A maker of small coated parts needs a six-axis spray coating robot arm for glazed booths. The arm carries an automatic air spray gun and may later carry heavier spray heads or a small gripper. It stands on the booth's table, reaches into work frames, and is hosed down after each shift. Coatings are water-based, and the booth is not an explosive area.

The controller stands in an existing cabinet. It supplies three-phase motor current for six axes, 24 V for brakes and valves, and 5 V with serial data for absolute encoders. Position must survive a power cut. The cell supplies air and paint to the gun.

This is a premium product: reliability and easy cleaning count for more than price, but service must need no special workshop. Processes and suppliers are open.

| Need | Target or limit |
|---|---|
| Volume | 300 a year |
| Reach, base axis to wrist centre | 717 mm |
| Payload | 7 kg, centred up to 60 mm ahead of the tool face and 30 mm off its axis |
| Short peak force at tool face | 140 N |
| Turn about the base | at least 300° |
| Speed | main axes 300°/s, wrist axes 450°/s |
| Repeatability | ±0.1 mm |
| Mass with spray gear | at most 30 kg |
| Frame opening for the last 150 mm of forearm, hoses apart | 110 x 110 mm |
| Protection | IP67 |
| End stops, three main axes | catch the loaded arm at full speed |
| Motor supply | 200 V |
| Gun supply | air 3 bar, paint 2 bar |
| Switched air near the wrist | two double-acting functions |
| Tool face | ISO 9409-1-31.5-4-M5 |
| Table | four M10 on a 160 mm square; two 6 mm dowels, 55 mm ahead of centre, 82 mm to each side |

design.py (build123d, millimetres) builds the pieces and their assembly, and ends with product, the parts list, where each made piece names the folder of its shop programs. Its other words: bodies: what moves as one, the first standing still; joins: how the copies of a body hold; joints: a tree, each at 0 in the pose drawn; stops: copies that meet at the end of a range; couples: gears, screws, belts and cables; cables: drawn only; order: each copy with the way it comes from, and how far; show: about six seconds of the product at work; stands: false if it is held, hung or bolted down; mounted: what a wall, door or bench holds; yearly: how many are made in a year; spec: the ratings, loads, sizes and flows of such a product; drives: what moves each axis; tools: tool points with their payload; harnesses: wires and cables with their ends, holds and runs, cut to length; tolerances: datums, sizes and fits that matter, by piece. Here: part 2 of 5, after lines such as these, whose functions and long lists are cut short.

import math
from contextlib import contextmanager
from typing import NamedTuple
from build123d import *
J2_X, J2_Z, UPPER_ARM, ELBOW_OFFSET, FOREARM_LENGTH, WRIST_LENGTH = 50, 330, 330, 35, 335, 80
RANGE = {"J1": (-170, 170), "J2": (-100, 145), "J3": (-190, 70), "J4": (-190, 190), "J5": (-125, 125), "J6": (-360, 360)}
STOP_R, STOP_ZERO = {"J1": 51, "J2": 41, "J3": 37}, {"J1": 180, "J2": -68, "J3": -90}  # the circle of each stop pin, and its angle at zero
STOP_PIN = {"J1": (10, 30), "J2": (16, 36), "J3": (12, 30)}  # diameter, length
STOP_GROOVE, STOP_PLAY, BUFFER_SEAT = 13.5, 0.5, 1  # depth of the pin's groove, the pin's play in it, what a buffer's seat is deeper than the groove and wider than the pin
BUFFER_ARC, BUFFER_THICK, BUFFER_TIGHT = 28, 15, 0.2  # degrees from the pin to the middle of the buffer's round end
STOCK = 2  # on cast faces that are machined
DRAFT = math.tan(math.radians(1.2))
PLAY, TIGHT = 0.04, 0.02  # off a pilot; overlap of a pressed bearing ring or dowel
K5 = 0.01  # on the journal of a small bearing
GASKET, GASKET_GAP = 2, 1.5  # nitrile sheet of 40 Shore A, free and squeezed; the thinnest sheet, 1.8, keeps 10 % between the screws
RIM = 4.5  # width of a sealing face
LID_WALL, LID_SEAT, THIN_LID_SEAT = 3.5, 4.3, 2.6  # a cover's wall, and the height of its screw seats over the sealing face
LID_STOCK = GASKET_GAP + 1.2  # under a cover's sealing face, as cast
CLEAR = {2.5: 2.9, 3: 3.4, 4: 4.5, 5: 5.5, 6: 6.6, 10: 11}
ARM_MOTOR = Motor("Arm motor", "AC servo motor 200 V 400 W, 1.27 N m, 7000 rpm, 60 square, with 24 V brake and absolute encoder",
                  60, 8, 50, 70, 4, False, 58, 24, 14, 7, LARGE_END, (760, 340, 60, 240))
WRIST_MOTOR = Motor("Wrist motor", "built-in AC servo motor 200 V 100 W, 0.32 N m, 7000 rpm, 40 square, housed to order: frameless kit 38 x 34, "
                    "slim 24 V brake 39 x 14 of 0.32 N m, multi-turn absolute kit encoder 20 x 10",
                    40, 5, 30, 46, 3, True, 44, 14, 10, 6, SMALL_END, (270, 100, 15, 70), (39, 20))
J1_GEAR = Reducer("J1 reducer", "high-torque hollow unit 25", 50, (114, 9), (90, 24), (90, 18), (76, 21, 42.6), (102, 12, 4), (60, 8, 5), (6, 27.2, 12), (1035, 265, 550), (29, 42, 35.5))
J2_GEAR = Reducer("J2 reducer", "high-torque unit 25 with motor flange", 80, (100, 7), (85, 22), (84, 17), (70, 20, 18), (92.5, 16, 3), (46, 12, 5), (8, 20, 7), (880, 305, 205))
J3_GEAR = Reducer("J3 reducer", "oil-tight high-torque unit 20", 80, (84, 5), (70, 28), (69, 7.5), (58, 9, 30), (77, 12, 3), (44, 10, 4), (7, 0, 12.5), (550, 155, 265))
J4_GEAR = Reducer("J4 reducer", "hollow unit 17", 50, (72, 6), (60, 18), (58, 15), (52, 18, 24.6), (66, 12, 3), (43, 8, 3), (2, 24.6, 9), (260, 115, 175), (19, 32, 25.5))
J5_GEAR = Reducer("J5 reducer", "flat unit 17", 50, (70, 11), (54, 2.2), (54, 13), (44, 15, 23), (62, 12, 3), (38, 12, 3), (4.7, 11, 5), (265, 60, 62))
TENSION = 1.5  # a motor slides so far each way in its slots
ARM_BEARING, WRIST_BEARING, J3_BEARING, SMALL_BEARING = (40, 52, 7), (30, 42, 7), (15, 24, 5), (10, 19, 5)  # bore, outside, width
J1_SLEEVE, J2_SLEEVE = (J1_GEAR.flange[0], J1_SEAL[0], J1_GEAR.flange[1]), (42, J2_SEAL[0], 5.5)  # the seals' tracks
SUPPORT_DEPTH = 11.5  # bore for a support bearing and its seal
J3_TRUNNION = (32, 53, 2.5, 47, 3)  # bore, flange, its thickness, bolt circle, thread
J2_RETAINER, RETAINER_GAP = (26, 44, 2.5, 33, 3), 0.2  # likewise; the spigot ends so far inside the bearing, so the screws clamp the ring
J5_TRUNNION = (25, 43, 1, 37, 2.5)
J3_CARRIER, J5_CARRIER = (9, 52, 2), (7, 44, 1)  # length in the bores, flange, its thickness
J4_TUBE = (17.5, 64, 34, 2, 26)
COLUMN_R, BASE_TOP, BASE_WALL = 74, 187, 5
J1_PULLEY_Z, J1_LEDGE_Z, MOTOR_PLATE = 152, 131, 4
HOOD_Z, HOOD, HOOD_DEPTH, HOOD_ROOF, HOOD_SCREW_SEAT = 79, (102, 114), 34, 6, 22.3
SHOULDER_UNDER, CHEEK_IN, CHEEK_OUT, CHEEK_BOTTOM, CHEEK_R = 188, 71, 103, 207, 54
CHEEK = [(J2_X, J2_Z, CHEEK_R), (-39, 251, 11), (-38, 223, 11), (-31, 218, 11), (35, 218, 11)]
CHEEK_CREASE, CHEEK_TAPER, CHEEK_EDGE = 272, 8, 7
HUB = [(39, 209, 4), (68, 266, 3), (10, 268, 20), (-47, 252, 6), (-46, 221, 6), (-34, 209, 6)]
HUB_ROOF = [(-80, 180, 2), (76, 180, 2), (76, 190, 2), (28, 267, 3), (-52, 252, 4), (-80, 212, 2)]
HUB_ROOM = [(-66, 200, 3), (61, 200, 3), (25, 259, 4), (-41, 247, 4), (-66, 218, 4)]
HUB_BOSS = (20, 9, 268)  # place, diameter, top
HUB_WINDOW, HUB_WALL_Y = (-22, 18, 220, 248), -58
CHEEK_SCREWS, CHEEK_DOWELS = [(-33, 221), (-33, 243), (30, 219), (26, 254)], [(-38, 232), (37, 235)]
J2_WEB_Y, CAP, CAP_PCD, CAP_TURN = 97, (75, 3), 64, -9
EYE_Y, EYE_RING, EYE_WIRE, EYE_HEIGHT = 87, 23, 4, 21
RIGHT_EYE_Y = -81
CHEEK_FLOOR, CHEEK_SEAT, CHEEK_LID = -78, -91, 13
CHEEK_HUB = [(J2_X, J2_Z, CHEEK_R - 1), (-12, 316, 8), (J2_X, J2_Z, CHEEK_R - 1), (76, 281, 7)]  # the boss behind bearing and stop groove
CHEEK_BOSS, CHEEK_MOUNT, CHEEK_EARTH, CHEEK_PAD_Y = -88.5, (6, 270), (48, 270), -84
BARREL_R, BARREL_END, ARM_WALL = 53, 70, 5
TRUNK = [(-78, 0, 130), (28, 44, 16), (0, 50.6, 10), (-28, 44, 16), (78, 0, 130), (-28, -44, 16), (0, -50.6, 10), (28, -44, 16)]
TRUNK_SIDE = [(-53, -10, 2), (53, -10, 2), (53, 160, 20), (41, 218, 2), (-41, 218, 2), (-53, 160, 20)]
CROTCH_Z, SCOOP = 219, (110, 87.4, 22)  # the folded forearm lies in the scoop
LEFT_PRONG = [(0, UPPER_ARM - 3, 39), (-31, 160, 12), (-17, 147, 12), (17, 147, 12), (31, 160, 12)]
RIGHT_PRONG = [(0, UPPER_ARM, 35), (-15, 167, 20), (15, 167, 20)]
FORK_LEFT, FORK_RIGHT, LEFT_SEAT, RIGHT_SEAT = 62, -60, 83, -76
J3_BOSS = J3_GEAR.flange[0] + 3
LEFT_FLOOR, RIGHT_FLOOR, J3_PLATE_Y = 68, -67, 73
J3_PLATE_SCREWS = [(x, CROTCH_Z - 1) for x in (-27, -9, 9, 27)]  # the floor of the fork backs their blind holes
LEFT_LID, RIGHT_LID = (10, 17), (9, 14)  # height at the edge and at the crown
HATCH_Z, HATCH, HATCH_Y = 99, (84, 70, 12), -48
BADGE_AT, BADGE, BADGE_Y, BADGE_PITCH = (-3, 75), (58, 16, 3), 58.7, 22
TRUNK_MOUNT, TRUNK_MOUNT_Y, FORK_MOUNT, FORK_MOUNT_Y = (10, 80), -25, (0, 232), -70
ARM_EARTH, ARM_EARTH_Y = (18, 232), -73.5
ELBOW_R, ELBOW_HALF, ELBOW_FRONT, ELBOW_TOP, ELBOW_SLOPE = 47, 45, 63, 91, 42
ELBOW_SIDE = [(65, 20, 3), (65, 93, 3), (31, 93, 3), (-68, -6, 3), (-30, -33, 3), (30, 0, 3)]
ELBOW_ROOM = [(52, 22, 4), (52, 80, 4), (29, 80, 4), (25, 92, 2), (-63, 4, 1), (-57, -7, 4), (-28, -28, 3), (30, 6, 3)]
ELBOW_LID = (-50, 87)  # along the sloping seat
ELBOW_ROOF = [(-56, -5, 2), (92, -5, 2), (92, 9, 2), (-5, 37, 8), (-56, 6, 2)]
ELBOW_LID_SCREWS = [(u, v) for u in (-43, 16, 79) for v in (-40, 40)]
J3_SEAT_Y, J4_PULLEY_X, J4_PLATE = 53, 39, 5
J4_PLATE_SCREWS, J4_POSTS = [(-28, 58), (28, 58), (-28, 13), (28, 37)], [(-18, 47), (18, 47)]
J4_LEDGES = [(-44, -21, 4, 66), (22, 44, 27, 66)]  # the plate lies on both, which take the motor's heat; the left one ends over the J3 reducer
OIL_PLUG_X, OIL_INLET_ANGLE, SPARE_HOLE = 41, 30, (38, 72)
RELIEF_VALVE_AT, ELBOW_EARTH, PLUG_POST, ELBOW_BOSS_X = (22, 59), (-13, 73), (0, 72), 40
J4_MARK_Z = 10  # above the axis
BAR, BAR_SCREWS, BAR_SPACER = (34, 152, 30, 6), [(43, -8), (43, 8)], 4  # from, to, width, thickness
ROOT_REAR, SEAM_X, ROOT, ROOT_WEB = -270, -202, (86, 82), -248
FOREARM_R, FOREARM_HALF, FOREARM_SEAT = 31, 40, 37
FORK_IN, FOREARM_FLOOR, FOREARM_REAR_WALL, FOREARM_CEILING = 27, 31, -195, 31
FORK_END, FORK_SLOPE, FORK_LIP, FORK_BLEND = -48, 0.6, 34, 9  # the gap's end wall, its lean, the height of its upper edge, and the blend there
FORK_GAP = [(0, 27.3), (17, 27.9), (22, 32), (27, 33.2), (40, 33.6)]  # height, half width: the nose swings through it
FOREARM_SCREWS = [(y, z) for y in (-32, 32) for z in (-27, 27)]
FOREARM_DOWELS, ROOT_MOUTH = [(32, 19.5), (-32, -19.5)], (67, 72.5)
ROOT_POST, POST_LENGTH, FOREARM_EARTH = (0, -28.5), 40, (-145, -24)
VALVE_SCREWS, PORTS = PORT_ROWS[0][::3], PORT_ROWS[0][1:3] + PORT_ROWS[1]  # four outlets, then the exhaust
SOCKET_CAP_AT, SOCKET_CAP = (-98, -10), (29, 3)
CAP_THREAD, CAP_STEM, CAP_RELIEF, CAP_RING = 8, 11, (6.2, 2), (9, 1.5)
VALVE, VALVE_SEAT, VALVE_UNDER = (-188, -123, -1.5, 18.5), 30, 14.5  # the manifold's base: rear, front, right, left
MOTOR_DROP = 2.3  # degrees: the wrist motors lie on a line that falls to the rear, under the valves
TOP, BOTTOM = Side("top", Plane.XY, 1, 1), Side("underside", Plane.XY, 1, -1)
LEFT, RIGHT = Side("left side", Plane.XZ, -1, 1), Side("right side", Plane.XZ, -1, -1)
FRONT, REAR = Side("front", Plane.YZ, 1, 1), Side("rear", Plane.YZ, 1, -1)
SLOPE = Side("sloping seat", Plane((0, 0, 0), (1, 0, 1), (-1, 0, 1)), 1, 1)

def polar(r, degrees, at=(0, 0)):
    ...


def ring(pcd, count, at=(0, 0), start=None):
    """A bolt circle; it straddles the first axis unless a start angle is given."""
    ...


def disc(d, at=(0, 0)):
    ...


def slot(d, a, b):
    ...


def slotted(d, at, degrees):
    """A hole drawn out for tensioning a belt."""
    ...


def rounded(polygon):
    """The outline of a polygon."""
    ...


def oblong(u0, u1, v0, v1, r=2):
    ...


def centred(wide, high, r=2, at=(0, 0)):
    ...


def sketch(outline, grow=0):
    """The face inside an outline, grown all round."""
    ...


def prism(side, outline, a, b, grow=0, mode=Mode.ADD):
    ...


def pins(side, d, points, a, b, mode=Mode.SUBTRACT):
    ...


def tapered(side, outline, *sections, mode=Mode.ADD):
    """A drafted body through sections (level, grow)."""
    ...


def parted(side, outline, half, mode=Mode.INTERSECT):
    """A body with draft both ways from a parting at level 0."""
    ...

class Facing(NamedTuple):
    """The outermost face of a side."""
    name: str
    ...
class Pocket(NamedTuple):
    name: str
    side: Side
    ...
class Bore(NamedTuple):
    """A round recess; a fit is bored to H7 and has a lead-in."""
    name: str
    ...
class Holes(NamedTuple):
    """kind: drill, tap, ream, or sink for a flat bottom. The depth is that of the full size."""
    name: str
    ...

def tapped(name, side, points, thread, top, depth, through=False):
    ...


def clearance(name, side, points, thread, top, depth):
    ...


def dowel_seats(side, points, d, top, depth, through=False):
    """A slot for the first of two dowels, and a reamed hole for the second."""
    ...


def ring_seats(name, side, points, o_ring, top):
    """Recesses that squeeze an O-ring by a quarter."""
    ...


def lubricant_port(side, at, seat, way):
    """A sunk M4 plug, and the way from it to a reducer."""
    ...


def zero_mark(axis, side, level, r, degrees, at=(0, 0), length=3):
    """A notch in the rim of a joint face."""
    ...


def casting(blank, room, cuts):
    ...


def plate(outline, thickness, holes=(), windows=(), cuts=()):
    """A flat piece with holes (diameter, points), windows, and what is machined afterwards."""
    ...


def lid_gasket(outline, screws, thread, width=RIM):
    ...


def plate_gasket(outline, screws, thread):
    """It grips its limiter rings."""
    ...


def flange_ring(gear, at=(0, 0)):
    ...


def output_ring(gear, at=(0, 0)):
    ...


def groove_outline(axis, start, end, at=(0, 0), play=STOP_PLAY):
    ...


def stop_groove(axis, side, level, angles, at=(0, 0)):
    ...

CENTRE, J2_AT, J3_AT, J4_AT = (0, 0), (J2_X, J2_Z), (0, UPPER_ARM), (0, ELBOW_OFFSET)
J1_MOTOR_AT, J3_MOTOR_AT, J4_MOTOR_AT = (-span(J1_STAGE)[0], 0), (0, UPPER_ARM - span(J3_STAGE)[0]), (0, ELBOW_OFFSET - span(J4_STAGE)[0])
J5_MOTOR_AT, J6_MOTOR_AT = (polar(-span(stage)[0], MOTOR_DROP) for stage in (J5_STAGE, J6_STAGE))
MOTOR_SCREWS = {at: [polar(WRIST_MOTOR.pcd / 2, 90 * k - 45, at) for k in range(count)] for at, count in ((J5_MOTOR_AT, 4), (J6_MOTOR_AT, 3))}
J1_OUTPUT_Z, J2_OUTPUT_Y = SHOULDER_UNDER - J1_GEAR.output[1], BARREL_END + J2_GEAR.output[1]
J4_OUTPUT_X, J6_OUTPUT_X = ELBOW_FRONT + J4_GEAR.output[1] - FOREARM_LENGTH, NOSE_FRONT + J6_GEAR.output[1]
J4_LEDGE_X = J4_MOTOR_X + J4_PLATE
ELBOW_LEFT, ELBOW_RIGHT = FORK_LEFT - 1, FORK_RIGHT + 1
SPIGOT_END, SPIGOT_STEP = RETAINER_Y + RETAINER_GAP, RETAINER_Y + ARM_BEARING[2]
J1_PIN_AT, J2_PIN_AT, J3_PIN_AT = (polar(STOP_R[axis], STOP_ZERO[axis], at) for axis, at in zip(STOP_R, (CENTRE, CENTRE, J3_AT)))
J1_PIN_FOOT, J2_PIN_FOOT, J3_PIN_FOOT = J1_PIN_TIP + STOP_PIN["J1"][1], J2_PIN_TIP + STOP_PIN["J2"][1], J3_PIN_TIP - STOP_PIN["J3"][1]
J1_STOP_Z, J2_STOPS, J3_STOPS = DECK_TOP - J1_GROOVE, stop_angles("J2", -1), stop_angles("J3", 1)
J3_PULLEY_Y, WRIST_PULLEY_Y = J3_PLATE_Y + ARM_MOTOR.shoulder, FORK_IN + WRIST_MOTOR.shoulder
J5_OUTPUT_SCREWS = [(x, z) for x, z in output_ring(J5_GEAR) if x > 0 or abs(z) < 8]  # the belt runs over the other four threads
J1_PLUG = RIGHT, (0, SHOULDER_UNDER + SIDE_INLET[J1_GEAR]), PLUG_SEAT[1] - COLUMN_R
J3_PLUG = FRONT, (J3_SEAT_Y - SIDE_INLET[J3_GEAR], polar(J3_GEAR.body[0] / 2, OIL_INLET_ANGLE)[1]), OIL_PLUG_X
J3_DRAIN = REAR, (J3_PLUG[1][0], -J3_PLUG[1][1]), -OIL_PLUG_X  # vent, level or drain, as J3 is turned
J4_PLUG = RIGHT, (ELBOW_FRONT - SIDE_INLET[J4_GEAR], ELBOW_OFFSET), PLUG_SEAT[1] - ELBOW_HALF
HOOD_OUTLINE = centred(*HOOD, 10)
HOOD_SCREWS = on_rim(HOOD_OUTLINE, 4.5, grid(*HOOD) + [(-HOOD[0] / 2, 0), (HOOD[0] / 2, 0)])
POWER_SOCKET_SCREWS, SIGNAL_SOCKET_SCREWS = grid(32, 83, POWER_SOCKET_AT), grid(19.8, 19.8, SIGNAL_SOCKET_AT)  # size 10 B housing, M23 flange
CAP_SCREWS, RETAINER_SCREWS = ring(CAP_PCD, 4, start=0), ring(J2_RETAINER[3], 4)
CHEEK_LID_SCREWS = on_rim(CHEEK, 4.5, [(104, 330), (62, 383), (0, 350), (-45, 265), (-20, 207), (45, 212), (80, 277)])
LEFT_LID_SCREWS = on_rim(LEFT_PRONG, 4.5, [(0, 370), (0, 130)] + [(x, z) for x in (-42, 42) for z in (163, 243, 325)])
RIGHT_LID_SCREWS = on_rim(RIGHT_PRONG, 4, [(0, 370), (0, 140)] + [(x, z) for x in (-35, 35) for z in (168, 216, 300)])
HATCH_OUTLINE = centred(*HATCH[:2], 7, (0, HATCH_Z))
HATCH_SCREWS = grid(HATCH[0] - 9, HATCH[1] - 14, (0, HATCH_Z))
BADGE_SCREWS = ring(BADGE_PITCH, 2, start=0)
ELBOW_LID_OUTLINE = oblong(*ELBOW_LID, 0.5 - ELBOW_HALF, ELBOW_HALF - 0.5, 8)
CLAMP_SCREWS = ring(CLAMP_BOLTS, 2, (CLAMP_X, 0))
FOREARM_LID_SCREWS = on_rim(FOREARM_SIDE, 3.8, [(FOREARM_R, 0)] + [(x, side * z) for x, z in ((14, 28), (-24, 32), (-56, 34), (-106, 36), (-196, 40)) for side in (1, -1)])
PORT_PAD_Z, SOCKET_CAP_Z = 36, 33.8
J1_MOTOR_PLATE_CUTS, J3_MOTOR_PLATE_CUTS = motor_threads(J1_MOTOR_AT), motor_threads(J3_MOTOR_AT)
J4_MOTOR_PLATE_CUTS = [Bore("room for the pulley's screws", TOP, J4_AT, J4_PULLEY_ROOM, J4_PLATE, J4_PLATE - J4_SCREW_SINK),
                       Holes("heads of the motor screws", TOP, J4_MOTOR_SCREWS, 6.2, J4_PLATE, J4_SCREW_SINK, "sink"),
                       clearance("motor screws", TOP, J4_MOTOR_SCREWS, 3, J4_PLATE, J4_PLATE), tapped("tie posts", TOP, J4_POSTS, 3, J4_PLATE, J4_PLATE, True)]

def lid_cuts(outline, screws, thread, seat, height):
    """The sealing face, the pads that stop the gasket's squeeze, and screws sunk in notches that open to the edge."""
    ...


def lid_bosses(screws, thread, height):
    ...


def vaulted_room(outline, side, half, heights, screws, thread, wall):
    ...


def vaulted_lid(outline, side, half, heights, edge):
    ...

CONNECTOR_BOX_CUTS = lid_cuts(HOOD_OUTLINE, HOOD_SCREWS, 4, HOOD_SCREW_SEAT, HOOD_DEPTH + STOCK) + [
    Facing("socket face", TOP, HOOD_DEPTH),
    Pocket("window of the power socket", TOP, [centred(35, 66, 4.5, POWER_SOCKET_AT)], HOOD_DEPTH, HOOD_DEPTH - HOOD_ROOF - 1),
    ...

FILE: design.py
def connector_box_room():
    with BuildPart() as room:
        tapered(TOP, HOOD_OUTLINE, (-LID_STOCK - 1, -4), (HOOD_DEPTH - HOOD_ROOF, -5.5))
        fillet(room.edges().group_by(Axis.Z)[-1], 3)
        lid_bosses(HOOD_SCREWS, 4, HOOD_DEPTH)
        pins(TOP, 9, POWER_SOCKET_SCREWS, HOOD_DEPTH - 11, HOOD_DEPTH)
        pins(TOP, 9, SIGNAL_SOCKET_SCREWS, HOOD_DEPTH - 9, HOOD_DEPTH)
    return room.part


def connector_box_blank():
    with BuildPart() as box:
        tapered(TOP, HOOD_OUTLINE, (-LID_STOCK, 0.1), (HOOD_DEPTH + STOCK, -1.2))
        fillet(box.edges().group_by(Axis.Z)[-1], 5)
    return box.part


def make_connector_box():
    return casting(connector_box_blank(), connector_box_room(), CONNECTOR_BOX_CUTS)


def make_connector_gasket():
    return lid_gasket(HOOD_OUTLINE, HOOD_SCREWS, 4, 4)


# ======== Shoulder

EYE_Z = J2_Z + CHEEK_R - 1.5


def eye_cuts(y):
    return [Holes("seat of the eye bolt", TOP, [(J2_X, y)], 12, EYE_Z + STOCK, STOCK, "sink"), tapped("eye bolt", TOP, [(J2_X, y)], 5, EYE_Z, 6.5)]


SHOULDER_CUTS = [
    Facing("seat of the J1 reducer", BOTTOM, SHOULDER_UNDER),
    Bore("pilot of the J1 reducer", BOTTOM, CENTRE, J1_GEAR.body[0], SHOULDER_UNDER, SHOULDER_UNDER + 13, True),
    tapped("J1 flange screws", BOTTOM, flange_ring(J1_GEAR), 4, SHOULDER_UNDER, 8.5),
    Holes("J1 stop pin", BOTTOM, [J1_PIN_AT], STOP_PIN["J1"][0] - TIGHT, SHOULDER_UNDER, J1_PIN_FOOT - SHOULDER_UNDER + 0.5, "ream", True),
    zero_mark("J1", BOTTOM, SHOULDER_UNDER, COLUMN_R, 180),
    Pocket("seat of the right cheek", RIGHT, [oblong(-64, 68, CHEEK_BOTTOM - 1, 282, 11)], -COLUMN_R, -CHEEK_IN),
    Bore("face toward the upper arm", RIGHT, J2_AT, 2 * CHEEK_R + 4, CHEEK_IN - STOCK, CHEEK_IN),
    Bore("room for the J2 flange", RIGHT, J2_AT, J2_GEAR.flange[0] + 1.5, CHEEK_IN, BARREL_END + J2_GEAR.flange[1] + 4),
    Bore("room for the J2 bearing", RIGHT, J2_AT, J2_GEAR.collar[0] + 2, BARREL_END + J2_GEAR.flange[1] + 4, J2_OUTPUT_Y - 2),
    Bore("pilot of the J2 output", RIGHT, J2_AT, J2_GEAR.output[0], J2_OUTPUT_Y - 2, J2_OUTPUT_Y, True),
    tapped("cheek screws", RIGHT, CHEEK_SCREWS, 5, -CHEEK_IN, CHEEK_IN + HUB_WALL_Y, True),
    Holes("cheek dowels", RIGHT, CHEEK_DOWELS, 5 - TIGHT, -CHEEK_IN, 7, "ream"),
    *lubricant_port(*J1_PLUG, COLUMN_R - J1_GEAR.body[0] / 2),
    Bore("seat of the cap", LEFT, J2_AT, CAP[0] + 1, CHEEK_OUT + 1, CHEEK_OUT - GASKET_GAP),
    Bore("room for the J2 output screws", LEFT, J2_AT, 55, CHEEK_OUT - GASKET_GAP, J2_WEB_Y),
    clearance("J2 output screws", LEFT, output_ring(J2_GEAR, J2_AT), 5, J2_WEB_Y, J2_WEB_Y - J2_OUTPUT_Y),
    tapped("J2 grease plug", LEFT, [J2_AT], 4, J2_WEB_Y, J2_WEB_Y - J2_OUTPUT_Y, True),
    tapped("cap screws", LEFT, ring(CAP_PCD, 4, J2_AT, CAP_TURN), 3, CHEEK_OUT - GASKET_GAP, 6.5),
    *eye_cuts(EYE_Y),
]


def left_cheek():
    with BuildPart() as cheek:
        tapered(LEFT, CHEEK, (CHEEK_IN, 0), (CHEEK_OUT, (CHEEK_IN - CHEEK_OUT) * DRAFT))
        lean = CHEEK_TAPER / (CHEEK_CREASE - CHEEK_BOTTOM)
        prism(FRONT, rounded([(60, CHEEK_CREASE - 80, 2), (CHEEK_OUT - 0.2 - 80 * lean, CHEEK_CREASE - 80, 2), (CHEEK_OUT - 0.2, CHEEK_CREASE, 60), (CHEEK_OUT - 0.2, 400, 2), (60, 400, 2)]), -80, 120, mode=Mode.INTERSECT)
        outer = [f for f in cheek.faces() if f.normal_at().Y > 0.9]
        fillet([e for e in cheek.edges() if sum(e in f.edges() for f in outer) == 1], CHEEK_EDGE)
        tapered(LEFT, disc(2 * CHEEK_R - 2, J2_AT), (CHEEK_IN - STOCK, -0.2), (CHEEK_IN + 1, 0))
        tapered(LEFT, disc(CAP[0], J2_AT), (CHEEK_OUT - 1, 0), (CHEEK_OUT + 1.3, -0.2))
    return cheek.part


def shoulder_blank():
    with BuildPart() as shoulder:
        prism(TOP, disc(2 * COLUMN_R), SHOULDER_UNDER - 6, 262)
        tapered(LEFT, rounded(HUB), (-CHEEK_IN - STOCK, 0), (0, 1.5), (CHEEK_IN + 4, 0))
        parted(LEFT, rounded([(x, max(z, SHOULDER_UNDER - 3), r) for x, z, r in HUB_ROOF]), 80)
        tapered(TOP, disc(HUB_BOSS[1], (HUB_BOSS[0], 0)), (HUB_BOSS[2] - 8, 1), (HUB_BOSS[2], 0))
        add(left_cheek())
    return shoulder.part


def shoulder_room():
    with BuildPart() as room:
        prism(TOP, disc(2 * (COLUMN_R - BASE_WALL)), 195, 256)
        prism(LEFT, rounded(HUB), HUB_WALL_Y, 85, -5)
        prism(LEFT, rounded(HUB_ROOM), HUB_WALL_Y, 85, mode=Mode.INTERSECT)
        prism(LEFT, rounded([(36, 213, 4), (68, 272, 4), (20, 278, 30), (-10, 318, 4), (-44, 252, 4), (-43, 222, 4), (-33, 213, 4)]), CHEEK_IN + 6, CHEEK_OUT - 12)
        prism(TOP, disc(J1_GEAR.body[0]), SHOULDER_UNDER - 5, 205, -STOCK)
        prism(RIGHT, oblong(*HUB_WINDOW, 8), -COLUMN_R - 2, -40)
        prism(LEFT, disc(J2_GEAR.collar[0] - 2, J2_AT), CHEEK_IN - 5, J2_OUTPUT_Y - 4)
    return room.part


def make_shoulder():
    return casting(shoulder_blank(), shoulder_room(), SHOULDER_CUTS)


def make_cheek_cap():
    return plate(disc(CAP[0]), CAP[1], [(CLEAR[3], CAP_SCREWS)])


def make_cap_gasket():
    return plate_gasket(disc(CAP[0]), CAP_SCREWS, 3)


RIGHT_CHEEK_CUTS = [
    Facing("face toward the shoulder", LEFT, -CHEEK_IN),
    Bore("seat of bearing and seal", LEFT, J2_AT, ARM_BEARING[1] + K5, -CHEEK_IN, CHEEK_BOSS - 1, True),  # the outer ring floats in it
    *stop_groove("J2", LEFT, -CHEEK_IN, J2_STOPS, J2_AT),
    zero_mark("J2", LEFT, -CHEEK_IN, CHEEK_R, 135, J2_AT),
    clearance("cheek screws", LEFT, CHEEK_SCREWS, 5, -CHEEK_IN, 8),
    *dowel_seats(LEFT, CHEEK_DOWELS, 5, -CHEEK_IN, 8, True),
    Facing("seat of the cover", RIGHT, CHEEK_SEAT),
    Holes("seats of the cheek screws", RIGHT, CHEEK_SCREWS, 10, CHEEK_FLOOR - 1, 1.5, "sink"),
    tapped("cover screws", RIGHT, CHEEK_LID_SCREWS, 4, CHEEK_SEAT, 8),
    tapped("tie mount", RIGHT, [CHEEK_MOUNT], 3, CHEEK_PAD_Y, 5),
    Holes("earth pad", RIGHT, [CHEEK_EARTH], 14, CHEEK_PAD_Y - STOCK, STOCK, "sink"),
    tapped("earth screw", RIGHT, [CHEEK_EARTH], 4, CHEEK_PAD_Y, 9.2),
    *eye_cuts(RIGHT_EYE_Y),
]


def right_cheek_room():
    with BuildPart() as room:
        tapered(RIGHT, CHEEK, (CHEEK_FLOOR, -RIM - 1), (CHEEK_SEAT - STOCK - 1, -RIM))
        fillet(room.edges().group_by(Axis.Y)[-1], 2)
        for at in CHEEK_LID_SCREWS:
            tapered(RIGHT, disc(10, at), (CHEEK_FLOOR + 1, 0.8), (CHEEK_SEAT - 5, 0), mode=Mode.SUBTRACT)
        tapered(RIGHT, CHEEK_HUB, (CHEEK_FLOOR + 1, 0.6), (CHEEK_BOSS, 0), mode=Mode.SUBTRACT)
        tapered(RIGHT, slot(12, (J2_X, EYE_Z - 6), (J2_X, EYE_Z)), (CHEEK_FLOOR + 1, 0.8), (CHEEK_SEAT - 5, 0), mode=Mode.SUBTRACT)
        tapered(RIGHT, slot(12, CHEEK_MOUNT, polar(10, 55, CHEEK_MOUNT)), (CHEEK_FLOOR + 1, 1), (CHEEK_PAD_Y, 0), mode=Mode.SUBTRACT)
        tapered(RIGHT, slot(10, CHEEK_EARTH, polar(10, 90, CHEEK_EARTH)), (CHEEK_FLOOR + 1, 0.8), (CHEEK_PAD_Y - STOCK, 0), mode=Mode.SUBTRACT)
        for window in (oblong(*HUB_WINDOW, 8), disc(ARM_BEARING[1] - 6, J2_AT)):
            tapered(RIGHT, window, (-CHEEK_IN + 3, -0.3), (CHEEK_SEAT, 0.7))
    return room.part


def right_cheek_blank():
    with BuildPart() as cheek:
        tapered(RIGHT, CHEEK, (-CHEEK_IN + STOCK, 0.5), (CHEEK_SEAT - STOCK, 0))
        add(right_cheek_room(), mode=Mode.SUBTRACT)
    return cheek.part


def make_right_cheek():
    return casting(right_cheek_blank(), None, RIGHT_CHEEK_CUTS)


def buffer(axis):
    """It fills the end of a stop pin's groove. The pin meets its hollow nose from u, as seen from the axis."""
    d = STOP_PIN[axis][0]
    with BuildPart() as piece:
        prism(TOP, groove_outline(axis, 0, BUFFER_ARC, play=BUFFER_SEAT), 0, BUFFER_THICK, BUFFER_TIGHT / 2)
        pins(TOP, 2 * d, [(STOP_R[axis], -d / 2)], 0, BUFFER_THICK)
    return piece.part


def make_j2_buffer():
    return buffer("J2")


def make_j3_buffer():
    return buffer("J3")


CHEEK_COVER_CUTS = lid_cuts(CHEEK, CHEEK_LID_SCREWS, 4, LID_SEAT, CHEEK_LID)


def cheek_cover_room():
    with BuildPart() as room:
        tapered(TOP, CHEEK, (-LID_STOCK - 1, -4), (CHEEK_LID - 3.5, -5))
        fillet(room.edges().group_by(Axis.Z)[-1], 3.5)
        lid_bosses(CHEEK_LID_SCREWS, 4, CHEEK_LID)
    return room.part


def cheek_cover_blank():
    with BuildPart() as lid:
        tapered(TOP, CHEEK, (-LID_STOCK, 0.1), (CHEEK_LID, -0.8))
        fillet(lid.edges().group_by(Axis.Z)[-1], CHEEK_EDGE)
    return lid.part


def make_cheek_cover():
    return casting(cheek_cover_blank(), cheek_cover_room(), CHEEK_COVER_CUTS)


def make_cheek_gasket():
    return lid_gasket(CHEEK, CHEEK_LID_SCREWS, 4)


# ======== Upper arm

J3_PLATE_OUTLINE = rounded([(-25, 146, 6), (25, 146, 6), (32, 153, 6), (32, 238, 6), (-32, 238, 6), (-32, 153, 6)])
BADGE_OUTLINE = slot(BADGE[1], *ring(BADGE[0] - BADGE[1], 2, start=0))
HATCH_WINDOW = centred(HATCH[0] - 20, HATCH[1] - 12, 9, (0, HATCH_Z))
UPPER_ARM_CUTS = [
    Facing("seat of the left cover", LEFT, LEFT_SEAT),
    Bore("seat of the J2 reducer", LEFT, CENTRE, 2 * BARREL_R + 4, BARREL_END + STOCK + 1, BARREL_END),
    Bore("pilot of the J2 reducer", LEFT, CENTRE, J2_GEAR.body[0], BARREL_END, BARREL_END - 12, True),
    Pocket("seat of the J3 motor plate", LEFT, [[(u, v, r + TENSION) for u, v, r in J3_PLATE_OUTLINE]], J3_PLATE_Y + STOCK, J3_PLATE_Y),
    Pocket("window of the J3 motor", LEFT, [centred(62, 65, 10.5, J3_MOTOR_AT)], J3_PLATE_Y, J3_PLATE_Y - 8),
    Bore("seat of the J3 output screws", LEFT, J3_AT, J3_CARRIER[1] + 1, LEFT_SEAT, LEFT_FLOOR),
    Bore("seat of the J3 bearing carrier", LEFT, J3_AT, J3_GEAR.output[2], LEFT_FLOOR, FORK_LEFT - 3, True),
    Pocket("seat of the lug plate", LEFT, [centred(BADGE[0] + 14, BADGE[1] + 2, 7, BADGE_AT)], BADGE_Y + 2, BADGE_Y),
    tapped("J2 flange screws", LEFT, flange_ring(J2_GEAR), 3, BARREL_END, 6.5),
    tapped("left cover screws", LEFT, LEFT_LID_SCREWS, 4, LEFT_SEAT, 8),
    tapped("motor plate screws", LEFT, J3_PLATE_SCREWS, 4, J3_PLATE_Y, 7.2),
    tapped("lug plate screws", LEFT, ring(BADGE_PITCH, 2, BADGE_AT, 0), 6, BADGE_Y, 8.5),
    clearance("J3 output screws", LEFT, output_ring(J3_GEAR, J3_AT), 4, LEFT_FLOOR, 9),
    zero_mark("J3", LEFT, LEFT_FLOOR, J3_BOSS / 2, 150, J3_AT, LEFT_FLOOR - FORK_LEFT + 1),
    Facing("end of the J2 spigot", RIGHT, SPIGOT_END),
    Bore("J2 spigot", RIGHT, CENTRE, 2 * BARREL_R + 4, SPIGOT_END, SPIGOT_STEP, boss=ARM_BEARING[0] + TIGHT, boss_fit=True),
    Bore("seat of the wear sleeve", RIGHT, CENTRE, 2 * BARREL_R + 4, SPIGOT_STEP, -BARREL_END, boss=J2_SLEEVE[0]),
    Bore("cable way of J2", RIGHT, CENTRE, J2_RETAINER[0], SPIGOT_END, 7 - BARREL_END, True),
    Pocket("seat of the right cover", RIGHT, [[(u, v, r + 4) for u, v, r in RIGHT_PRONG]], RIGHT_SEAT - STOCK - 1, RIGHT_SEAT),
    Bore("seat of the trunnion's flange", RIGHT, J3_AT, J3_TRUNNION[1] + 0.6, RIGHT_SEAT, RIGHT_FLOOR),
    Bore("seat of the trunnion", RIGHT, J3_AT, ARM_BEARING[0], RIGHT_FLOOR, FORK_RIGHT + 3, True),
    Pocket("seat of the trunk cover", RIGHT, [centred(HATCH[0] + 26, HATCH[1] + 2, 9, (0, HATCH_Z))], HATCH_Y - HATCH[2] - 1, HATCH_Y),
    tapped("retainer screws", RIGHT, RETAINER_SCREWS, J2_RETAINER[4], SPIGOT_END, 8.5),
    tapped("right cover screws", RIGHT, RIGHT_LID_SCREWS, 3, RIGHT_SEAT, 6),
    tapped("trunnion screws", RIGHT, ring(J3_TRUNNION[3], 4, J3_AT), 3, RIGHT_FLOOR, 4.3),
    tapped("trunk cover screws", RIGHT, HATCH_SCREWS, 3, HATCH_Y, 6),
    tapped("upper tie mount", RIGHT, [FORK_MOUNT], 3, FORK_MOUNT_Y, 5),
    tapped("lower tie mount", RIGHT, [TRUNK_MOUNT], 3, TRUNK_MOUNT_Y, 5),
    Holes("J2 stop pin", RIGHT, [J2_PIN_AT], STOP_PIN["J2"][0] - TIGHT, -BARREL_END, BARREL_END + J2_PIN_FOOT + 0.5, "ream"),
    Holes("J3 stop pin", RIGHT, [J3_PIN_AT], STOP_PIN["J3"][0] - TIGHT, RIGHT_SEAT, FORK_RIGHT - RIGHT_SEAT + STOCK, "ream", True),
    Holes("earth pad", RIGHT, [ARM_EARTH], 12, ARM_EARTH_Y - STOCK, STOCK, "sink"),

    tapped("earth screw", RIGHT, [ARM_EARTH], 4, ARM_EARTH_Y, 9.2),
    zero_mark("J2", RIGHT, -BARREL_END, BARREL_R, 135),
    Pocket("inner faces of the fork", FRONT, [oblong(FORK_LEFT - 24, FORK_LEFT, 274, 386, 11), oblong(FORK_RIGHT, FORK_RIGHT + 24, 280, 380, 11)], 45, -45),
]


def arm_barrel():
    with BuildPart() as barrel:
        prism(LEFT, disc(2 * BARREL_R), -90, 90)
        parted(FRONT, oblong(-BARREL_END - 2.5, BARREL_END + 2.5, -70, 70), 60)
    return barrel.part


def arm_boss(d, at, a, b):
    with BuildPart() as boss:
        prism(LEFT, disc(d, at), a - 1, b + 1)
        parted(FRONT, oblong(a, b, at[1] - d, at[1] + d), d / 2 + 1)
    return boss.part


def arm_trunk(wall=0):
    with BuildPart() as trunk:
        prism(TOP, TRUNK, 0, CROTCH_Z, -wall)
        prism(LEFT, rounded(TRUNK_SIDE), -70, 70, -wall, Mode.INTERSECT)
    return trunk.part


def arm_fork():
    """The block that holds the J3 motor, and the left prong; its underside slopes into the trunk."""
    with BuildPart() as fork:
        drops = ((-70, -6), (-50, 6), (56, 6.5), (LEFT_SEAT - 2, 0), (LEFT_SEAT + 5, 0))
        loft([LEFT.at(y) * sketch([(x, z - drop * (z < 150), r) for x, z, r in LEFT_PRONG]) for y, drop in drops], ruled=True)
        inner, outer = FORK_LEFT + 0.5, LEFT_SEAT + STOCK + 0.5
        parted(FRONT, rounded([(-40, 110, 2), (outer, 110, 2), (outer, 380, 2), (inner, 380, 2), (inner, CROTCH_Z, 5), (-68, CROTCH_Z, 4), (-68, 158, 6), (-40, 132, 2)]), 50)
    return fork.part


def arm_right_prong():
    with BuildPart() as prong:
        prism(RIGHT, RIGHT_PRONG, RIGHT_SEAT - 5, -45)
        inner, outer = FORK_RIGHT - 0.5, RIGHT_SEAT - STOCK - 0.5
        parted(FRONT, rounded([(outer, 120, 2), (-50, 120, 2), (-50, 205, 2), (inner, 205, 2), (inner, 380, 2), (outer, 380, 2)]), 50)
    return prong.part


def arm_scoop(wall=0):
    with BuildPart() as scoop:
        prism(FRONT, centred(*SCOOP, J4_AT), 100, 220, wall)
    return Pos(0, 0, UPPER_ARM) * Rot(0, RANGE["J3"][1], 0) * scoop.part


def upper_arm_blank():
    with BuildPart() as arm:
        add(arm_barrel())
        add(arm_trunk())
        fillet(arm.edges(Select.NEW), 8)
        add(arm_fork())
        fillet(arm.edges(Select.NEW).filter_by_position(Axis.Z, 100, CROTCH_Z - 2), 2)
        add(arm_right_prong())
        add(arm_boss(J2_SLEEVE[0] + 2 * STOCK, CENTRE, SPIGOT_END - STOCK, -60))
        add(arm_boss(J3_BOSS, J3_AT, FORK_LEFT - STOCK, LEFT_FLOOR))
        add(arm_boss(62, J3_AT, RIGHT_FLOOR, FORK_RIGHT + STOCK))
        add(arm_scoop(), mode=Mode.SUBTRACT)
        notch = centred(30, HATCH[1] - 2 * STOCK, 3, (HATCH_Y - STOCK - 16, HATCH_Z))
        tapered(FRONT, notch, (-60, 60 * DRAFT), (0, 0), (60, 60 * DRAFT), mode=Mode.SUBTRACT)
    return arm.part


def arm_left_pocket():
    with BuildPart() as pocket:
        prism(LEFT, LEFT_PRONG, LEFT_FLOOR, LEFT_SEAT + 4, -RIM)
        prism(LEFT, oblong(-50, 50, 120, 239), LEFT_FLOOR - 1, J3_PLATE_Y + 1.5, mode=Mode.SUBTRACT)
        prism(LEFT, disc(J3_CARRIER[1], J3_AT), LEFT_FLOOR - 1, LEFT_FLOOR + 1.5, mode=Mode.SUBTRACT)
        pins(LEFT, 9.8, LEFT_LID_SCREWS, LEFT_FLOOR - 1, LEFT_SEAT + 5)
    return pocket.part


def arm_right_pocket():
    with BuildPart() as pocket:
        prism(RIGHT, RIGHT_PRONG, RIGHT_SEAT - 4, RIGHT_FLOOR + 1, -RIM)
        prism(RIGHT, disc(J3_TRUNNION[1], J3_AT), RIGHT_FLOOR - 1.5, RIGHT_FLOOR + 2, mode=Mode.SUBTRACT)
        prism(RIGHT, slot(12, FORK_MOUNT, polar(10, 90, FORK_MOUNT)), FORK_MOUNT_Y, RIGHT_FLOOR + 2, mode=Mode.SUBTRACT)
        prism(RIGHT, disc(STOP_PIN["J3"][0] + 12, J3_PIN_AT), J3_PIN_FOOT, RIGHT_FLOOR + 2, mode=Mode.SUBTRACT)
        prism(RIGHT, disc(10, ARM_EARTH), ARM_EARTH_Y - STOCK, RIGHT_FLOOR + 2, mode=Mode.SUBTRACT)
        pins(RIGHT, 8.8, RIGHT_LID_SCREWS, RIGHT_SEAT - 5, RIGHT_FLOOR + 2)
    return pocket.part


def upper_arm_room():
    with BuildPart() as room:
        add(arm_trunk(ARM_WALL))
        prism(RIGHT, centred(120, HATCH[1] + 13, 2, (0, HATCH_Z)), -BARREL_END, HATCH_Y + ARM_WALL, mode=Mode.SUBTRACT)
        pins(RIGHT, 10, HATCH_SCREWS, HATCH_Y, HATCH_Y + 10)
        prism(LEFT, slot(13, *ring(BADGE_PITCH, 2, BADGE_AT, 0)), BADGE_Y - 13.5, BADGE_Y, mode=Mode.SUBTRACT)
        prism(RIGHT, oblong(TRUNK_MOUNT[0] - 6, 55, TRUNK_MOUNT[1] - 6, TRUNK_MOUNT[1] + 14, 4), TRUNK_MOUNT_Y, TRUNK_MOUNT_Y + 8, mode=Mode.SUBTRACT)
        prism(LEFT, disc(2 * (BARREL_R - ARM_WALL)), 6 - BARREL_END, BARREL_END - 11)
        prism(RIGHT, slot(STOP_PIN["J2"][0] + 10, J2_PIN_AT, polar(BARREL_R, STOP_ZERO["J2"])), -BARREL_END, J2_PIN_FOOT, mode=Mode.SUBTRACT)
        prism(LEFT, disc(J2_GEAR.body[0]), 0, BARREL_END + 4, -STOCK)
        prism(LEFT, disc(J2_RETAINER[0]), SPIGOT_END - 4, 0, -STOCK)
        prism(LEFT, oblong(-36, 36, 145, CROTCH_Z - 5.5, 12), -40, J3_PLATE_Y - 7)
        prism(LEFT, centred(58, 60, 12, J3_MOTOR_AT), 0, LEFT_SEAT)
        prism(RIGHT, oblong(-24, 24, 162, 208, 10), RIGHT_SEAT, 0)
        prism(RIGHT, HATCH_WINDOW, HATCH_Y - 4, HATCH_Y + 12)
        add(arm_scoop(RIM), mode=Mode.SUBTRACT)
        add(arm_left_pocket())
        add(arm_right_pocket())
    return room.part


def make_upper_arm():
    return casting(upper_arm_blank(), upper_arm_room(), UPPER_ARM_CUTS)


LEFT_ARM_COVER_CUTS = lid_cuts(LEFT_PRONG, LEFT_LID_SCREWS, 4, LID_SEAT, LEFT_LID[1])
RIGHT_ARM_COVER_CUTS = lid_cuts(RIGHT_PRONG, RIGHT_LID_SCREWS, 3, LID_SEAT, RIGHT_LID[1])


def left_arm_cover_blank():
    return vaulted_lid(LEFT_PRONG, LEFT, 42, LEFT_LID, 3)


def left_arm_cover_room():
    return vaulted_room(LEFT_PRONG, LEFT, 42, LEFT_LID, LEFT_LID_SCREWS, 4, LID_WALL)


def right_arm_cover_blank():
    return vaulted_lid(RIGHT_PRONG, LEFT, 35, RIGHT_LID, 3)


def right_arm_cover_room():
    return vaulted_room(RIGHT_PRONG, LEFT, 35, RIGHT_LID, RIGHT_LID_SCREWS, 3, LID_WALL)


def make_left_arm_cover():
    return casting(left_arm_cover_blank(), left_arm_cover_room(), LEFT_ARM_COVER_CUTS)


def make_right_arm_cover():
    return casting(right_arm_cover_blank(), right_arm_cover_room(), RIGHT_ARM_COVER_CUTS)


def make_left_arm_gasket():
    return lid_gasket(LEFT_PRONG, LEFT_LID_SCREWS, 4)


def make_right_arm_gasket():
    return lid_gasket(RIGHT_PRONG, RIGHT_LID_SCREWS, 3)


TRUNK_COVER_CUTS = lid_cuts(HATCH_OUTLINE, HATCH_SCREWS, 3, LID_SEAT, HATCH[2])


def trunk_cover_blank(wall=0):
    """Completes the trunk's right side; the plugs of J2 and J3 lie behind it."""
    with BuildPart() as shape:
        rim = RIM if wall else 0
        tapered(TOP, HATCH_OUTLINE, (-LID_STOCK - wall, 0.1 - rim), (HATCH[2] + 1, -0.5 - rim))
        prism(LEFT, [(x, y + HATCH_Y - GASKET_GAP, r) for x, y, r in TRUNK], 0, CROTCH_Z, -wall, Mode.INTERSECT)
        if wall:
            lid_bosses(HATCH_SCREWS, 3, HATCH[2])
    return shape.part


def trunk_cover_room():
    return trunk_cover_blank(LID_WALL)


def make_trunk_cover():
    return casting(trunk_cover_blank(), trunk_cover_room(), TRUNK_COVER_CUTS)


def make_trunk_gasket():
    return lid_gasket(HATCH_OUTLINE, HATCH_SCREWS, 3, 5)


def make_lug_plate():
    return plate(BADGE_OUTLINE, BADGE[2], [(CLEAR[6], BADGE_SCREWS), (3, ring(BADGE[0] - 12, 2, start=0))])


def make_j3_motor_plate():
    slots = [slotted(CLEAR[4], at, 90) for at in J3_PLATE_SCREWS]
    return plate(J3_PLATE_OUTLINE, MOTOR_PLATE, [(ARM_MOTOR.pilot + 0.3, [J3_MOTOR_AT])], slots, J3_MOTOR_PLATE_CUTS)


# ======== Elbow

ELBOW_CUTS = [
    Facing("left end of the barrel", LEFT, ELBOW_LEFT),
    Bore("seat of the J3 reducer", LEFT, CENTRE, J3_GEAR.flange[0] + 1, ELBOW_LEFT, J3_SEAT_Y),
    Bore("pilot of the J3 reducer", LEFT, CENTRE, J3_GEAR.body[0], J3_SEAT_Y, ELBOW_HALF - 12, True),
    tapped("J3 flange screws", LEFT, flange_ring(J3_GEAR), 3, J3_SEAT_Y, 8),
    zero_mark("J3", LEFT, ELBOW_LEFT, ELBOW_R - 0.5, 150),
    Facing("right end of the barrel", RIGHT, ELBOW_RIGHT),
    Bore("seat of bearing and seal", RIGHT, CENTRE, ARM_BEARING[1] - TIGHT, ELBOW_RIGHT, ELBOW_RIGHT + SUPPORT_DEPTH, True),
    Bore("cable way", RIGHT, CENTRE, ARM_BEARING[1] - 4, ELBOW_RIGHT + SUPPORT_DEPTH, 6 - ELBOW_HALF),
    *stop_groove("J3", RIGHT, ELBOW_RIGHT, J3_STOPS),
    Bore("seat of the relief valve", RIGHT, RELIEF_VALVE_AT, 20, -ELBOW_HALF - STOCK, -ELBOW_HALF),
    tapped("port of the relief valve, also for the leak test", RIGHT, [RELIEF_VALVE_AT], 12, -ELBOW_HALF, 5, True),
    *lubricant_port(*J4_PLUG, ELBOW_HALF - J4_GEAR.body[0] / 2),
    Facing("seat of the J4 reducer", FRONT, ELBOW_FRONT),
    Bore("pilot of the J4 reducer", FRONT, J4_AT, J4_GEAR.body[0], ELBOW_FRONT, ELBOW_FRONT - J4_GEAR.body[1] - 1, True),
    tapped("J4 flange screws", FRONT, flange_ring(J4_GEAR, J4_AT), 3, ELBOW_FRONT, 7),
    *lubricant_port(*J3_PLUG, 12.5),
    Holes("seat of the blanking screw", FRONT, [SPARE_HOLE], 6, ELBOW_FRONT, 1, "sink"),
    tapped("spare equipment hole", FRONT, [SPARE_HOLE], 3, ELBOW_FRONT - 1, 7),
    zero_mark("J4", FRONT, ELBOW_FRONT, ELBOW_HALF, 180, (0, ELBOW_OFFSET + J4_MARK_Z)),
    Facing("equipment pad", TOP, ELBOW_TOP),
    tapped("clamp bar screws", TOP, BAR_SCREWS, 4, ELBOW_TOP, 7.2),
    Pocket("seat of the cover", SLOPE, [oblong(ELBOW_LID[0] - 16, ELBOW_LID[1] + 16, -ELBOW_HALF - 0.5, ELBOW_HALF + 0.5, 11)], ELBOW_R + 1, ELBOW_SLOPE),
    tapped("cover screws", SLOPE, ELBOW_LID_SCREWS, 3, ELBOW_SLOPE, 6),
    Pocket("ledges of the motor plate", REAR, [oblong(-35, 35, 1.5, 72, 8.5)], J4_LEDGE_X - STOCK, J4_LEDGE_X),
    tapped("motor plate screws", REAR, J4_PLATE_SCREWS, 4, J4_LEDGE_X, 9),
    Holes("pads of earth screw and plug post", REAR, [ELBOW_EARTH, PLUG_POST], 12, ELBOW_BOSS_X - STOCK, STOCK, "sink"),
    tapped("earth screw", REAR, [ELBOW_EARTH], 4, ELBOW_BOSS_X, 9.2),
    tapped("plug post", REAR, [PLUG_POST], 3, ELBOW_BOSS_X, 5),
    *lubricant_port(*J3_DRAIN, 12.5),
]


def elbow_box():
    with BuildPart() as box:
        tapered(LEFT, rounded(ELBOW_SIDE), (-ELBOW_HALF, -0.5), (0, 0.5), (ELBOW_HALF, -0.5))
        fillet(box.edges().group_by(Axis.Y)[0] + box.edges().group_by(Axis.Y)[-1], 2)
    return box.part


def elbow_nose():
    with BuildPart() as nose:
        prism(FRONT, disc(2 * ELBOW_HALF - 4, J4_AT), 20, ELBOW_FRONT + 5)
        parted(LEFT, oblong(0, ELBOW_FRONT + STOCK, -20, 90), 50)
    return nose.part


def elbow_blank():
    with BuildPart() as elbow:
        tapered(LEFT, disc(2 * ELBOW_R), (ELBOW_RIGHT - STOCK, -0.6), (0, 0.7), (ELBOW_LEFT + STOCK, -0.6))
        add(elbow_box())
        fillet([e for e in elbow.edges(Select.NEW) if e.length > 60], 4)
        add(elbow_nose())
        tapered(RIGHT, disc(18, RELIEF_VALVE_AT), (1 - ELBOW_HALF, 0.5), (-ELBOW_HALF - STOCK, 0))
    return elbow.part


def elbow_room():
    inner = ELBOW_HALF - 5
    with BuildPart() as room:
        prism(LEFT, rounded(ELBOW_ROOM), -inner, inner)
        prism(LEFT, disc(2 * ELBOW_R - 8), -inner, inner)
        prism(FRONT, disc(74, J4_AT), 20, ELBOW_FRONT - 11.5)
        prism(SLOPE, oblong(-30, 30, -inner, inner), ELBOW_SLOPE - 10, ELBOW_R + 2)
        pins(SLOPE, 9, ELBOW_LID_SCREWS[:2] + ELBOW_LID_SCREWS[4:], ELBOW_SLOPE - 11, ELBOW_R + 3)
        pins(SLOPE, 9, ELBOW_LID_SCREWS[2:4], ELBOW_SLOPE - 9.5, ELBOW_R + 3)
        for ledge in J4_LEDGES:
            prism(REAR, oblong(*ledge, 3), J4_LEDGE_X - 1.5, J4_LEDGE_X + 6, mode=Mode.SUBTRACT)
        for y, z in J4_PLATE_SCREWS:
            prism(REAR, slot(10, (y, z), (1.4 * y, z)), J4_LEDGE_X, ELBOW_FRONT if z > 50 else J4_LEDGE_X + 14, mode=Mode.SUBTRACT)
        pins(REAR, 10, [ELBOW_EARTH, PLUG_POST], ELBOW_BOSS_X - STOCK, ELBOW_FRONT)
        prism(LEFT, disc(J3_GEAR.body[0]), 0, ELBOW_LEFT + 3, -STOCK)
        prism(LEFT, disc(J3_GEAR.flange[0]), J3_SEAT_Y + STOCK, ELBOW_LEFT + 3, -1.5)
        prism(RIGHT, disc(ARM_BEARING[1] - 4), ELBOW_RIGHT - 3, 0, -1.5)
        prism(FRONT, disc(J4_GEAR.body[0], J4_AT), 45, ELBOW_FRONT + 4, -STOCK)
    return room.part


def make_elbow():
    return casting(elbow_blank(), elbow_room(), ELBOW_CUTS)


ELBOW_COVER_CUTS = lid_cuts(ELBOW_LID_OUTLINE, ELBOW_LID_SCREWS, 3, LID_SEAT, 33)


def elbow_cover_blank(wall=0):
    with BuildPart() as shape:
        tapered(TOP, ELBOW_LID_OUTLINE, (-LID_STOCK - wall, 0.1 - wall), (40, -3 - wall))
        prism(LEFT, rounded([(u, h - 2 * wall * (h < 0), r) for u, h, r in ELBOW_ROOF]), -60, 60, -wall, Mode.INTERSECT)
        roof = [f for f in shape.faces() if f.normal_at().Z > 0.7]
        fillet([e for e in shape.edges() if sum(e in f.edges() for f in roof) == 1], 2 if wall else 3)
        if wall:
            lid_bosses(ELBOW_LID_SCREWS, 3, 38)
    return shape.part


def elbow_cover_room():
    return elbow_cover_blank(LID_WALL)


def make_elbow_cover():
    return casting(elbow_cover_blank(), elbow_cover_room(), ELBOW_COVER_CUTS)


def make_elbow_gasket():
    return lid_gasket(ELBOW_LID_OUTLINE, ELBOW_LID_SCREWS, 3, 4)


def make_j4_motor_plate(cuts=J4_MOTOR_PLATE_CUTS):
    """Forked round the cable tube, so that it comes out with its motor and leaves the harness in place.

    The motor's first mode on it is 350 Hz, three times its top speed; its heat meets 0.3 K/W on the way to the ledges.
    """
    gap = J4_TUBE[0] / 2 + 0.5
    fork = [(34, 66, 6), (gap, 66, 4), (gap, ELBOW_OFFSET - gap - TENSION, 9)]
    left, right = [(22, -19, 4), (22, 28, 3), (34, 28, 3)], [(-34, 4, 8), (-22, 4, 3), (-22, -19, 4)]
    outline = rounded(left + fork + [(-y, z, r) for y, z, r in fork[::-1]] + right)
    holes = [(WRIST_MOTOR.pilot + 0.3, [J4_MOTOR_AT])]
    slots = [slotted(CLEAR[4], at, 90) for at in J4_PLATE_SCREWS]
    return plate(outline, J4_PLATE, holes, slots, cuts)


CLAMP_BAR_CUTS = [tapped("clamp screws", TOP, CLAMP_SCREWS, 4, BAR[3], BAR[3], True)]


def make_clamp_bar():
    return plate(oblong(*BAR[:2], -BAR[2] / 2, BAR[2] / 2), BAR[3], [(CLEAR[4], BAR_SCREWS)], cuts=CLAMP_BAR_CUTS)


# ======== Forearm

ROOT_OUTLINE = centred(*ROOT, 8)
FOREARM_ROOT_CUTS = [
    Facing("rear face", REAR, ROOT_REAR),
    Bore("room for the J4 flange", REAR, CENTRE, J4_GEAR.flange[0] + 1.5, ROOT_REAR, J4_OUTPUT_X - 2),
    Bore("pilot of the J4 output", REAR, CENTRE, J4_GEAR.output[0], J4_OUTPUT_X - 2, J4_OUTPUT_X, True),
    zero_mark("J4", REAR, ROOT_REAR, ROOT[0] / 2 - 1.3, 180, (0, J4_MARK_Z)),
    Facing("joint face", FRONT, SEAM_X),
    Bore("seat of the J4 output screws", FRONT, CENTRE, ROOT_MOUTH[0] - 2, ROOT_WEB + STOCK, ROOT_WEB),
    Holes("way of the cable tube", FRONT, [CENTRE], J4_TUBE[0] + 0.25, ROOT_WEB, 11, through=True),
    clearance("J4 output screws", FRONT, output_ring(J4_GEAR), 3, ROOT_WEB, 11),
    tapped("tube screws", FRONT, ring(J4_TUBE[4], 3, start=0), 3, ROOT_WEB, 7, True),
    tapped("tie post", FRONT, [ROOT_POST], 3, ROOT_WEB, 5),
    tapped("forearm screws", FRONT, FOREARM_SCREWS, 4, SEAM_X, 10),
    Holes("dowels", FRONT, FOREARM_DOWELS, 4 - TIGHT, SEAM_X, 7, "ream"),
]


def forearm_root_room():
    with BuildPart() as room:
        tapered(FRONT, ROOT_OUTLINE, (ROOT_WEB + 1.5, -5.5), (SEAM_X - 6, -4.5))
        fillet(room.edges().group_by(Axis.X)[0] + room.edges().group_by(Axis.X)[-1], 2)
        prism(FRONT, centred(*ROOT_MOUTH, 10), SEAM_X - 10, SEAM_X + 3)
        for y, z in FOREARM_DOWELS:
            prism(FRONT, slot(8.5, (y, z), (1.3 * y, z)), SEAM_X - 11, SEAM_X + 4, mode=Mode.SUBTRACT)
        for y, z in FOREARM_SCREWS:
            tapered(FRONT, slot(10, (y, z), (1.3 * y, 1.4 * z)), (ROOT_WEB, 1.8), (SEAM_X + 4, 0), mode=Mode.SUBTRACT)
    return room.part


def forearm_root_blank():
    with BuildPart() as root:
        tapered(FRONT, ROOT_OUTLINE, (ROOT_REAR - STOCK, -1.3), (SEAM_X + STOCK, 0))
        tapered(REAR, disc(J4_GEAR.flange[0] - 3), (ROOT_REAR - 3, 0), (J4_OUTPUT_X - 3.5, -1), mode=Mode.SUBTRACT)
    return root.part


def make_forearm_root():
    return casting(forearm_root_blank(), forearm_root_room(), FOREARM_ROOT_CUTS)


def forearm_side_cuts(side, motor_at, other_at):
    """The belt pocket of one side, the mount of its motor, and the window and seat of the other motor."""
    s, corners = side.out, [oblong(FOREARM_REAR_WALL, FOREARM_REAR_WALL + 34, z - 4, z + 4, 2.2) for z in (-27, 27)]
    edge = [(-29, 22, -5), (-66, 22, -5), (-79, 24, 6), (FOREARM_REAR_WALL + 6, FOREARM_HALF - RIM - 6.5, 6)]
    pocket = [(0, 0, FOREARM_R - RIM), *edge, *((x, -z, r) for x, z, r in edge[::-1])]
    return [
        Facing("seat of the cover", side, s * FOREARM_SEAT),
        Pocket("belt pocket", side, [pocket], s * FOREARM_SEAT, s * FOREARM_FLOOR, tuple((*at, 4.4) for at in FOREARM_LID_SCREWS[:3] + FOREARM_LID_SCREWS[7:9])),
        Pocket("window and seat of the far motor", side, [centred(WRIST_MOTOR.square + 19, WRIST_MOTOR.square + 3, 8.5, (other_at[0] + 7 * s, other_at[1]))], s * FOREARM_FLOOR, -s * FORK_IN),
        Pocket("room for the forearm screws", side, corners, s * FOREARM_SEAT, s * (FORK_IN - 2)),
        Pocket("pilot slot of the motor", side, [slotted(WRIST_MOTOR.pilot + 0.1, motor_at, MOTOR_DROP)], s * FOREARM_FLOOR, s * (FORK_IN - 2)),
        Pocket("screw slots of the motor", side, [slotted(CLEAR[3], at, MOTOR_DROP) for at in MOTOR_SCREWS[motor_at]], s * FOREARM_FLOOR, s * (FORK_IN - 1)),
        tapped("cover screws", side, FOREARM_LID_SCREWS[:3] + FOREARM_LID_SCREWS[7:], 3, s * FOREARM_SEAT, 5.8),
        tapped("cover screws beside the gap", side, FOREARM_LID_SCREWS[3:7], 3, s * FOREARM_SEAT, 5.8, True),
    ]


FOREARM_CUTS = [
    *forearm_side_cuts(LEFT, J5_MOTOR_AT, J6_MOTOR_AT),
    Bore("seat of the J5 bearing carrier", LEFT, CENTRE, J5_GEAR.output[2], FOREARM_FLOOR, FORK_IN - 3, True),
    clearance("J5 output screws", LEFT, J5_OUTPUT_SCREWS, 3, FOREARM_FLOOR, 7),
    *forearm_side_cuts(RIGHT, J6_MOTOR_AT, J5_MOTOR_AT),
    Pocket("room for the J6 belt", RIGHT, [oblong(-84, -12, -21, 19.5, 4.5)], -FOREARM_SEAT, -WRIST_PULLEY_Y - 0.5),
    Bore("seat of the trunnion", RIGHT, CENTRE, WRIST_BEARING[0], -FOREARM_FLOOR, 3 - FORK_IN, True),
    tapped("trunnion screws", RIGHT, ring(J5_TRUNNION[3], 4), 2.5, -FOREARM_FLOOR, 6, True),
    tapped("earth screw", RIGHT, [FOREARM_EARTH], 4, -FOREARM_FLOOR, 6, True),
    zero_mark("J5", RIGHT, -FOREARM_SEAT, FOREARM_R, -90, length=FOREARM_SEAT - FORK_IN + 0.5),
    Facing("joint face", REAR, SEAM_X),
    clearance("forearm screws", REAR, FOREARM_SCREWS, 4, SEAM_X, FOREARM_REAR_WALL - SEAM_X + 1),
    *dowel_seats(REAR, FOREARM_DOWELS, 4, SEAM_X, 4.4),
    Pocket("seat of the valve manifold", REAR, [oblong(VALVE[2] - 8, VALVE[3] + 6.5, 14, VALVE_SEAT, 6.5)], VALVE[0] - 1, VALVE[1] + 0.5),
    Pocket("inner faces of the fork", TOP, [oblong(-42, 44, -FORK_IN, FORK_IN, 11)], FOREARM_R, -FOREARM_R - 1),
    Pocket("port pad", TOP, [oblong(-184, -124, -5, 22, 4.5)], FOREARM_HALF, PORT_PAD_Z),
    Bore("seat of the connector cap", TOP, SOCKET_CAP_AT, SOCKET_CAP[0] + 1, SOCKET_CAP_Z + 3, SOCKET_CAP_Z),
    clearance("manifold screws", TOP, VALVE_SCREWS, 5, PORT_PAD_Z, PORT_PAD_Z - VALVE_SEAT),
    tapped("air ports, for M5 fittings", TOP, PORTS, 5, PORT_PAD_Z, PORT_PAD_Z - VALVE_SEAT, True),
    ring_seats("O-ring of the connector cap", TOP, [SOCKET_CAP_AT], CAP_RING, SOCKET_CAP_Z),
    tapped("connector cap", TOP, [SOCKET_CAP_AT], CAP_THREAD, SOCKET_CAP_Z, CAP_STEM + 1, True),
]
FOREARM_BORE, FOREARM_WINDOW = centred(2 * FORK_IN - 3, 2 * FOREARM_CEILING, 3), 38


def forearm_lip():
    """What the blend takes off the edge of the gap's end wall."""
    x = FORK_END - FORK_SLOPE * FORK_LIP
    with BuildPart() as lip:
        prism(LEFT, rounded([(x, FORK_LIP, FORK_BLEND), (x + 6, FORK_LIP - 9, 4.5), (x + 20, FORK_LIP - 9, 4.5), (x + 20, 50, 4.5), (x - 20, 50, 4.5), (x - 20, FORK_LIP + 1.6, 4.5)]), -33, 33)
        fillet(lip.faces().filter_by(Axis.Y).edges(), 4)
    return lip.part


def forearm_gap():
    """The fork's gap: a roofed end wall, and sides that spread toward top and bottom."""
    with BuildPart() as gap:
        loft([TOP.at(z) * sketch(oblong(FORK_END - FORK_SLOPE * z, 60, -half, half, 4)) for z, half in FORK_GAP], ruled=True)
        add(forearm_lip())
        mirror(about=Plane.XY)
    return gap.part


def forearm_pad(side):
    with BuildPart() as pad:
        prism(LEFT, disc(2 * FOREARM_R - 1), 0, side * FOREARM_SEAT)
        parted(TOP, oblong(-40, 40, *sorted((side * (FORK_IN - STOCK), side * (FOREARM_SEAT - 2)))), FOREARM_R + 1)
    return pad.part


def forearm_blank():
    with BuildPart() as forearm:
        rear = SEAM_X - 23
        half = FOREARM_R + (FOREARM_HALF - FOREARM_R) * rear / (SEAM_X + 4)
        prism(LEFT, [(0, 0, FOREARM_R), (rear, half - 4, 4), (rear, 4 - half, 4)], -45, 45)
        parted(TOP, oblong(SEAM_X - 2.5, 50, -FOREARM_SEAT - 2.5, FOREARM_SEAT + 2.5), 45)
        add(forearm_gap(), mode=Mode.SUBTRACT)
        add([forearm_pad(1), forearm_pad(-1)])
    return forearm.part
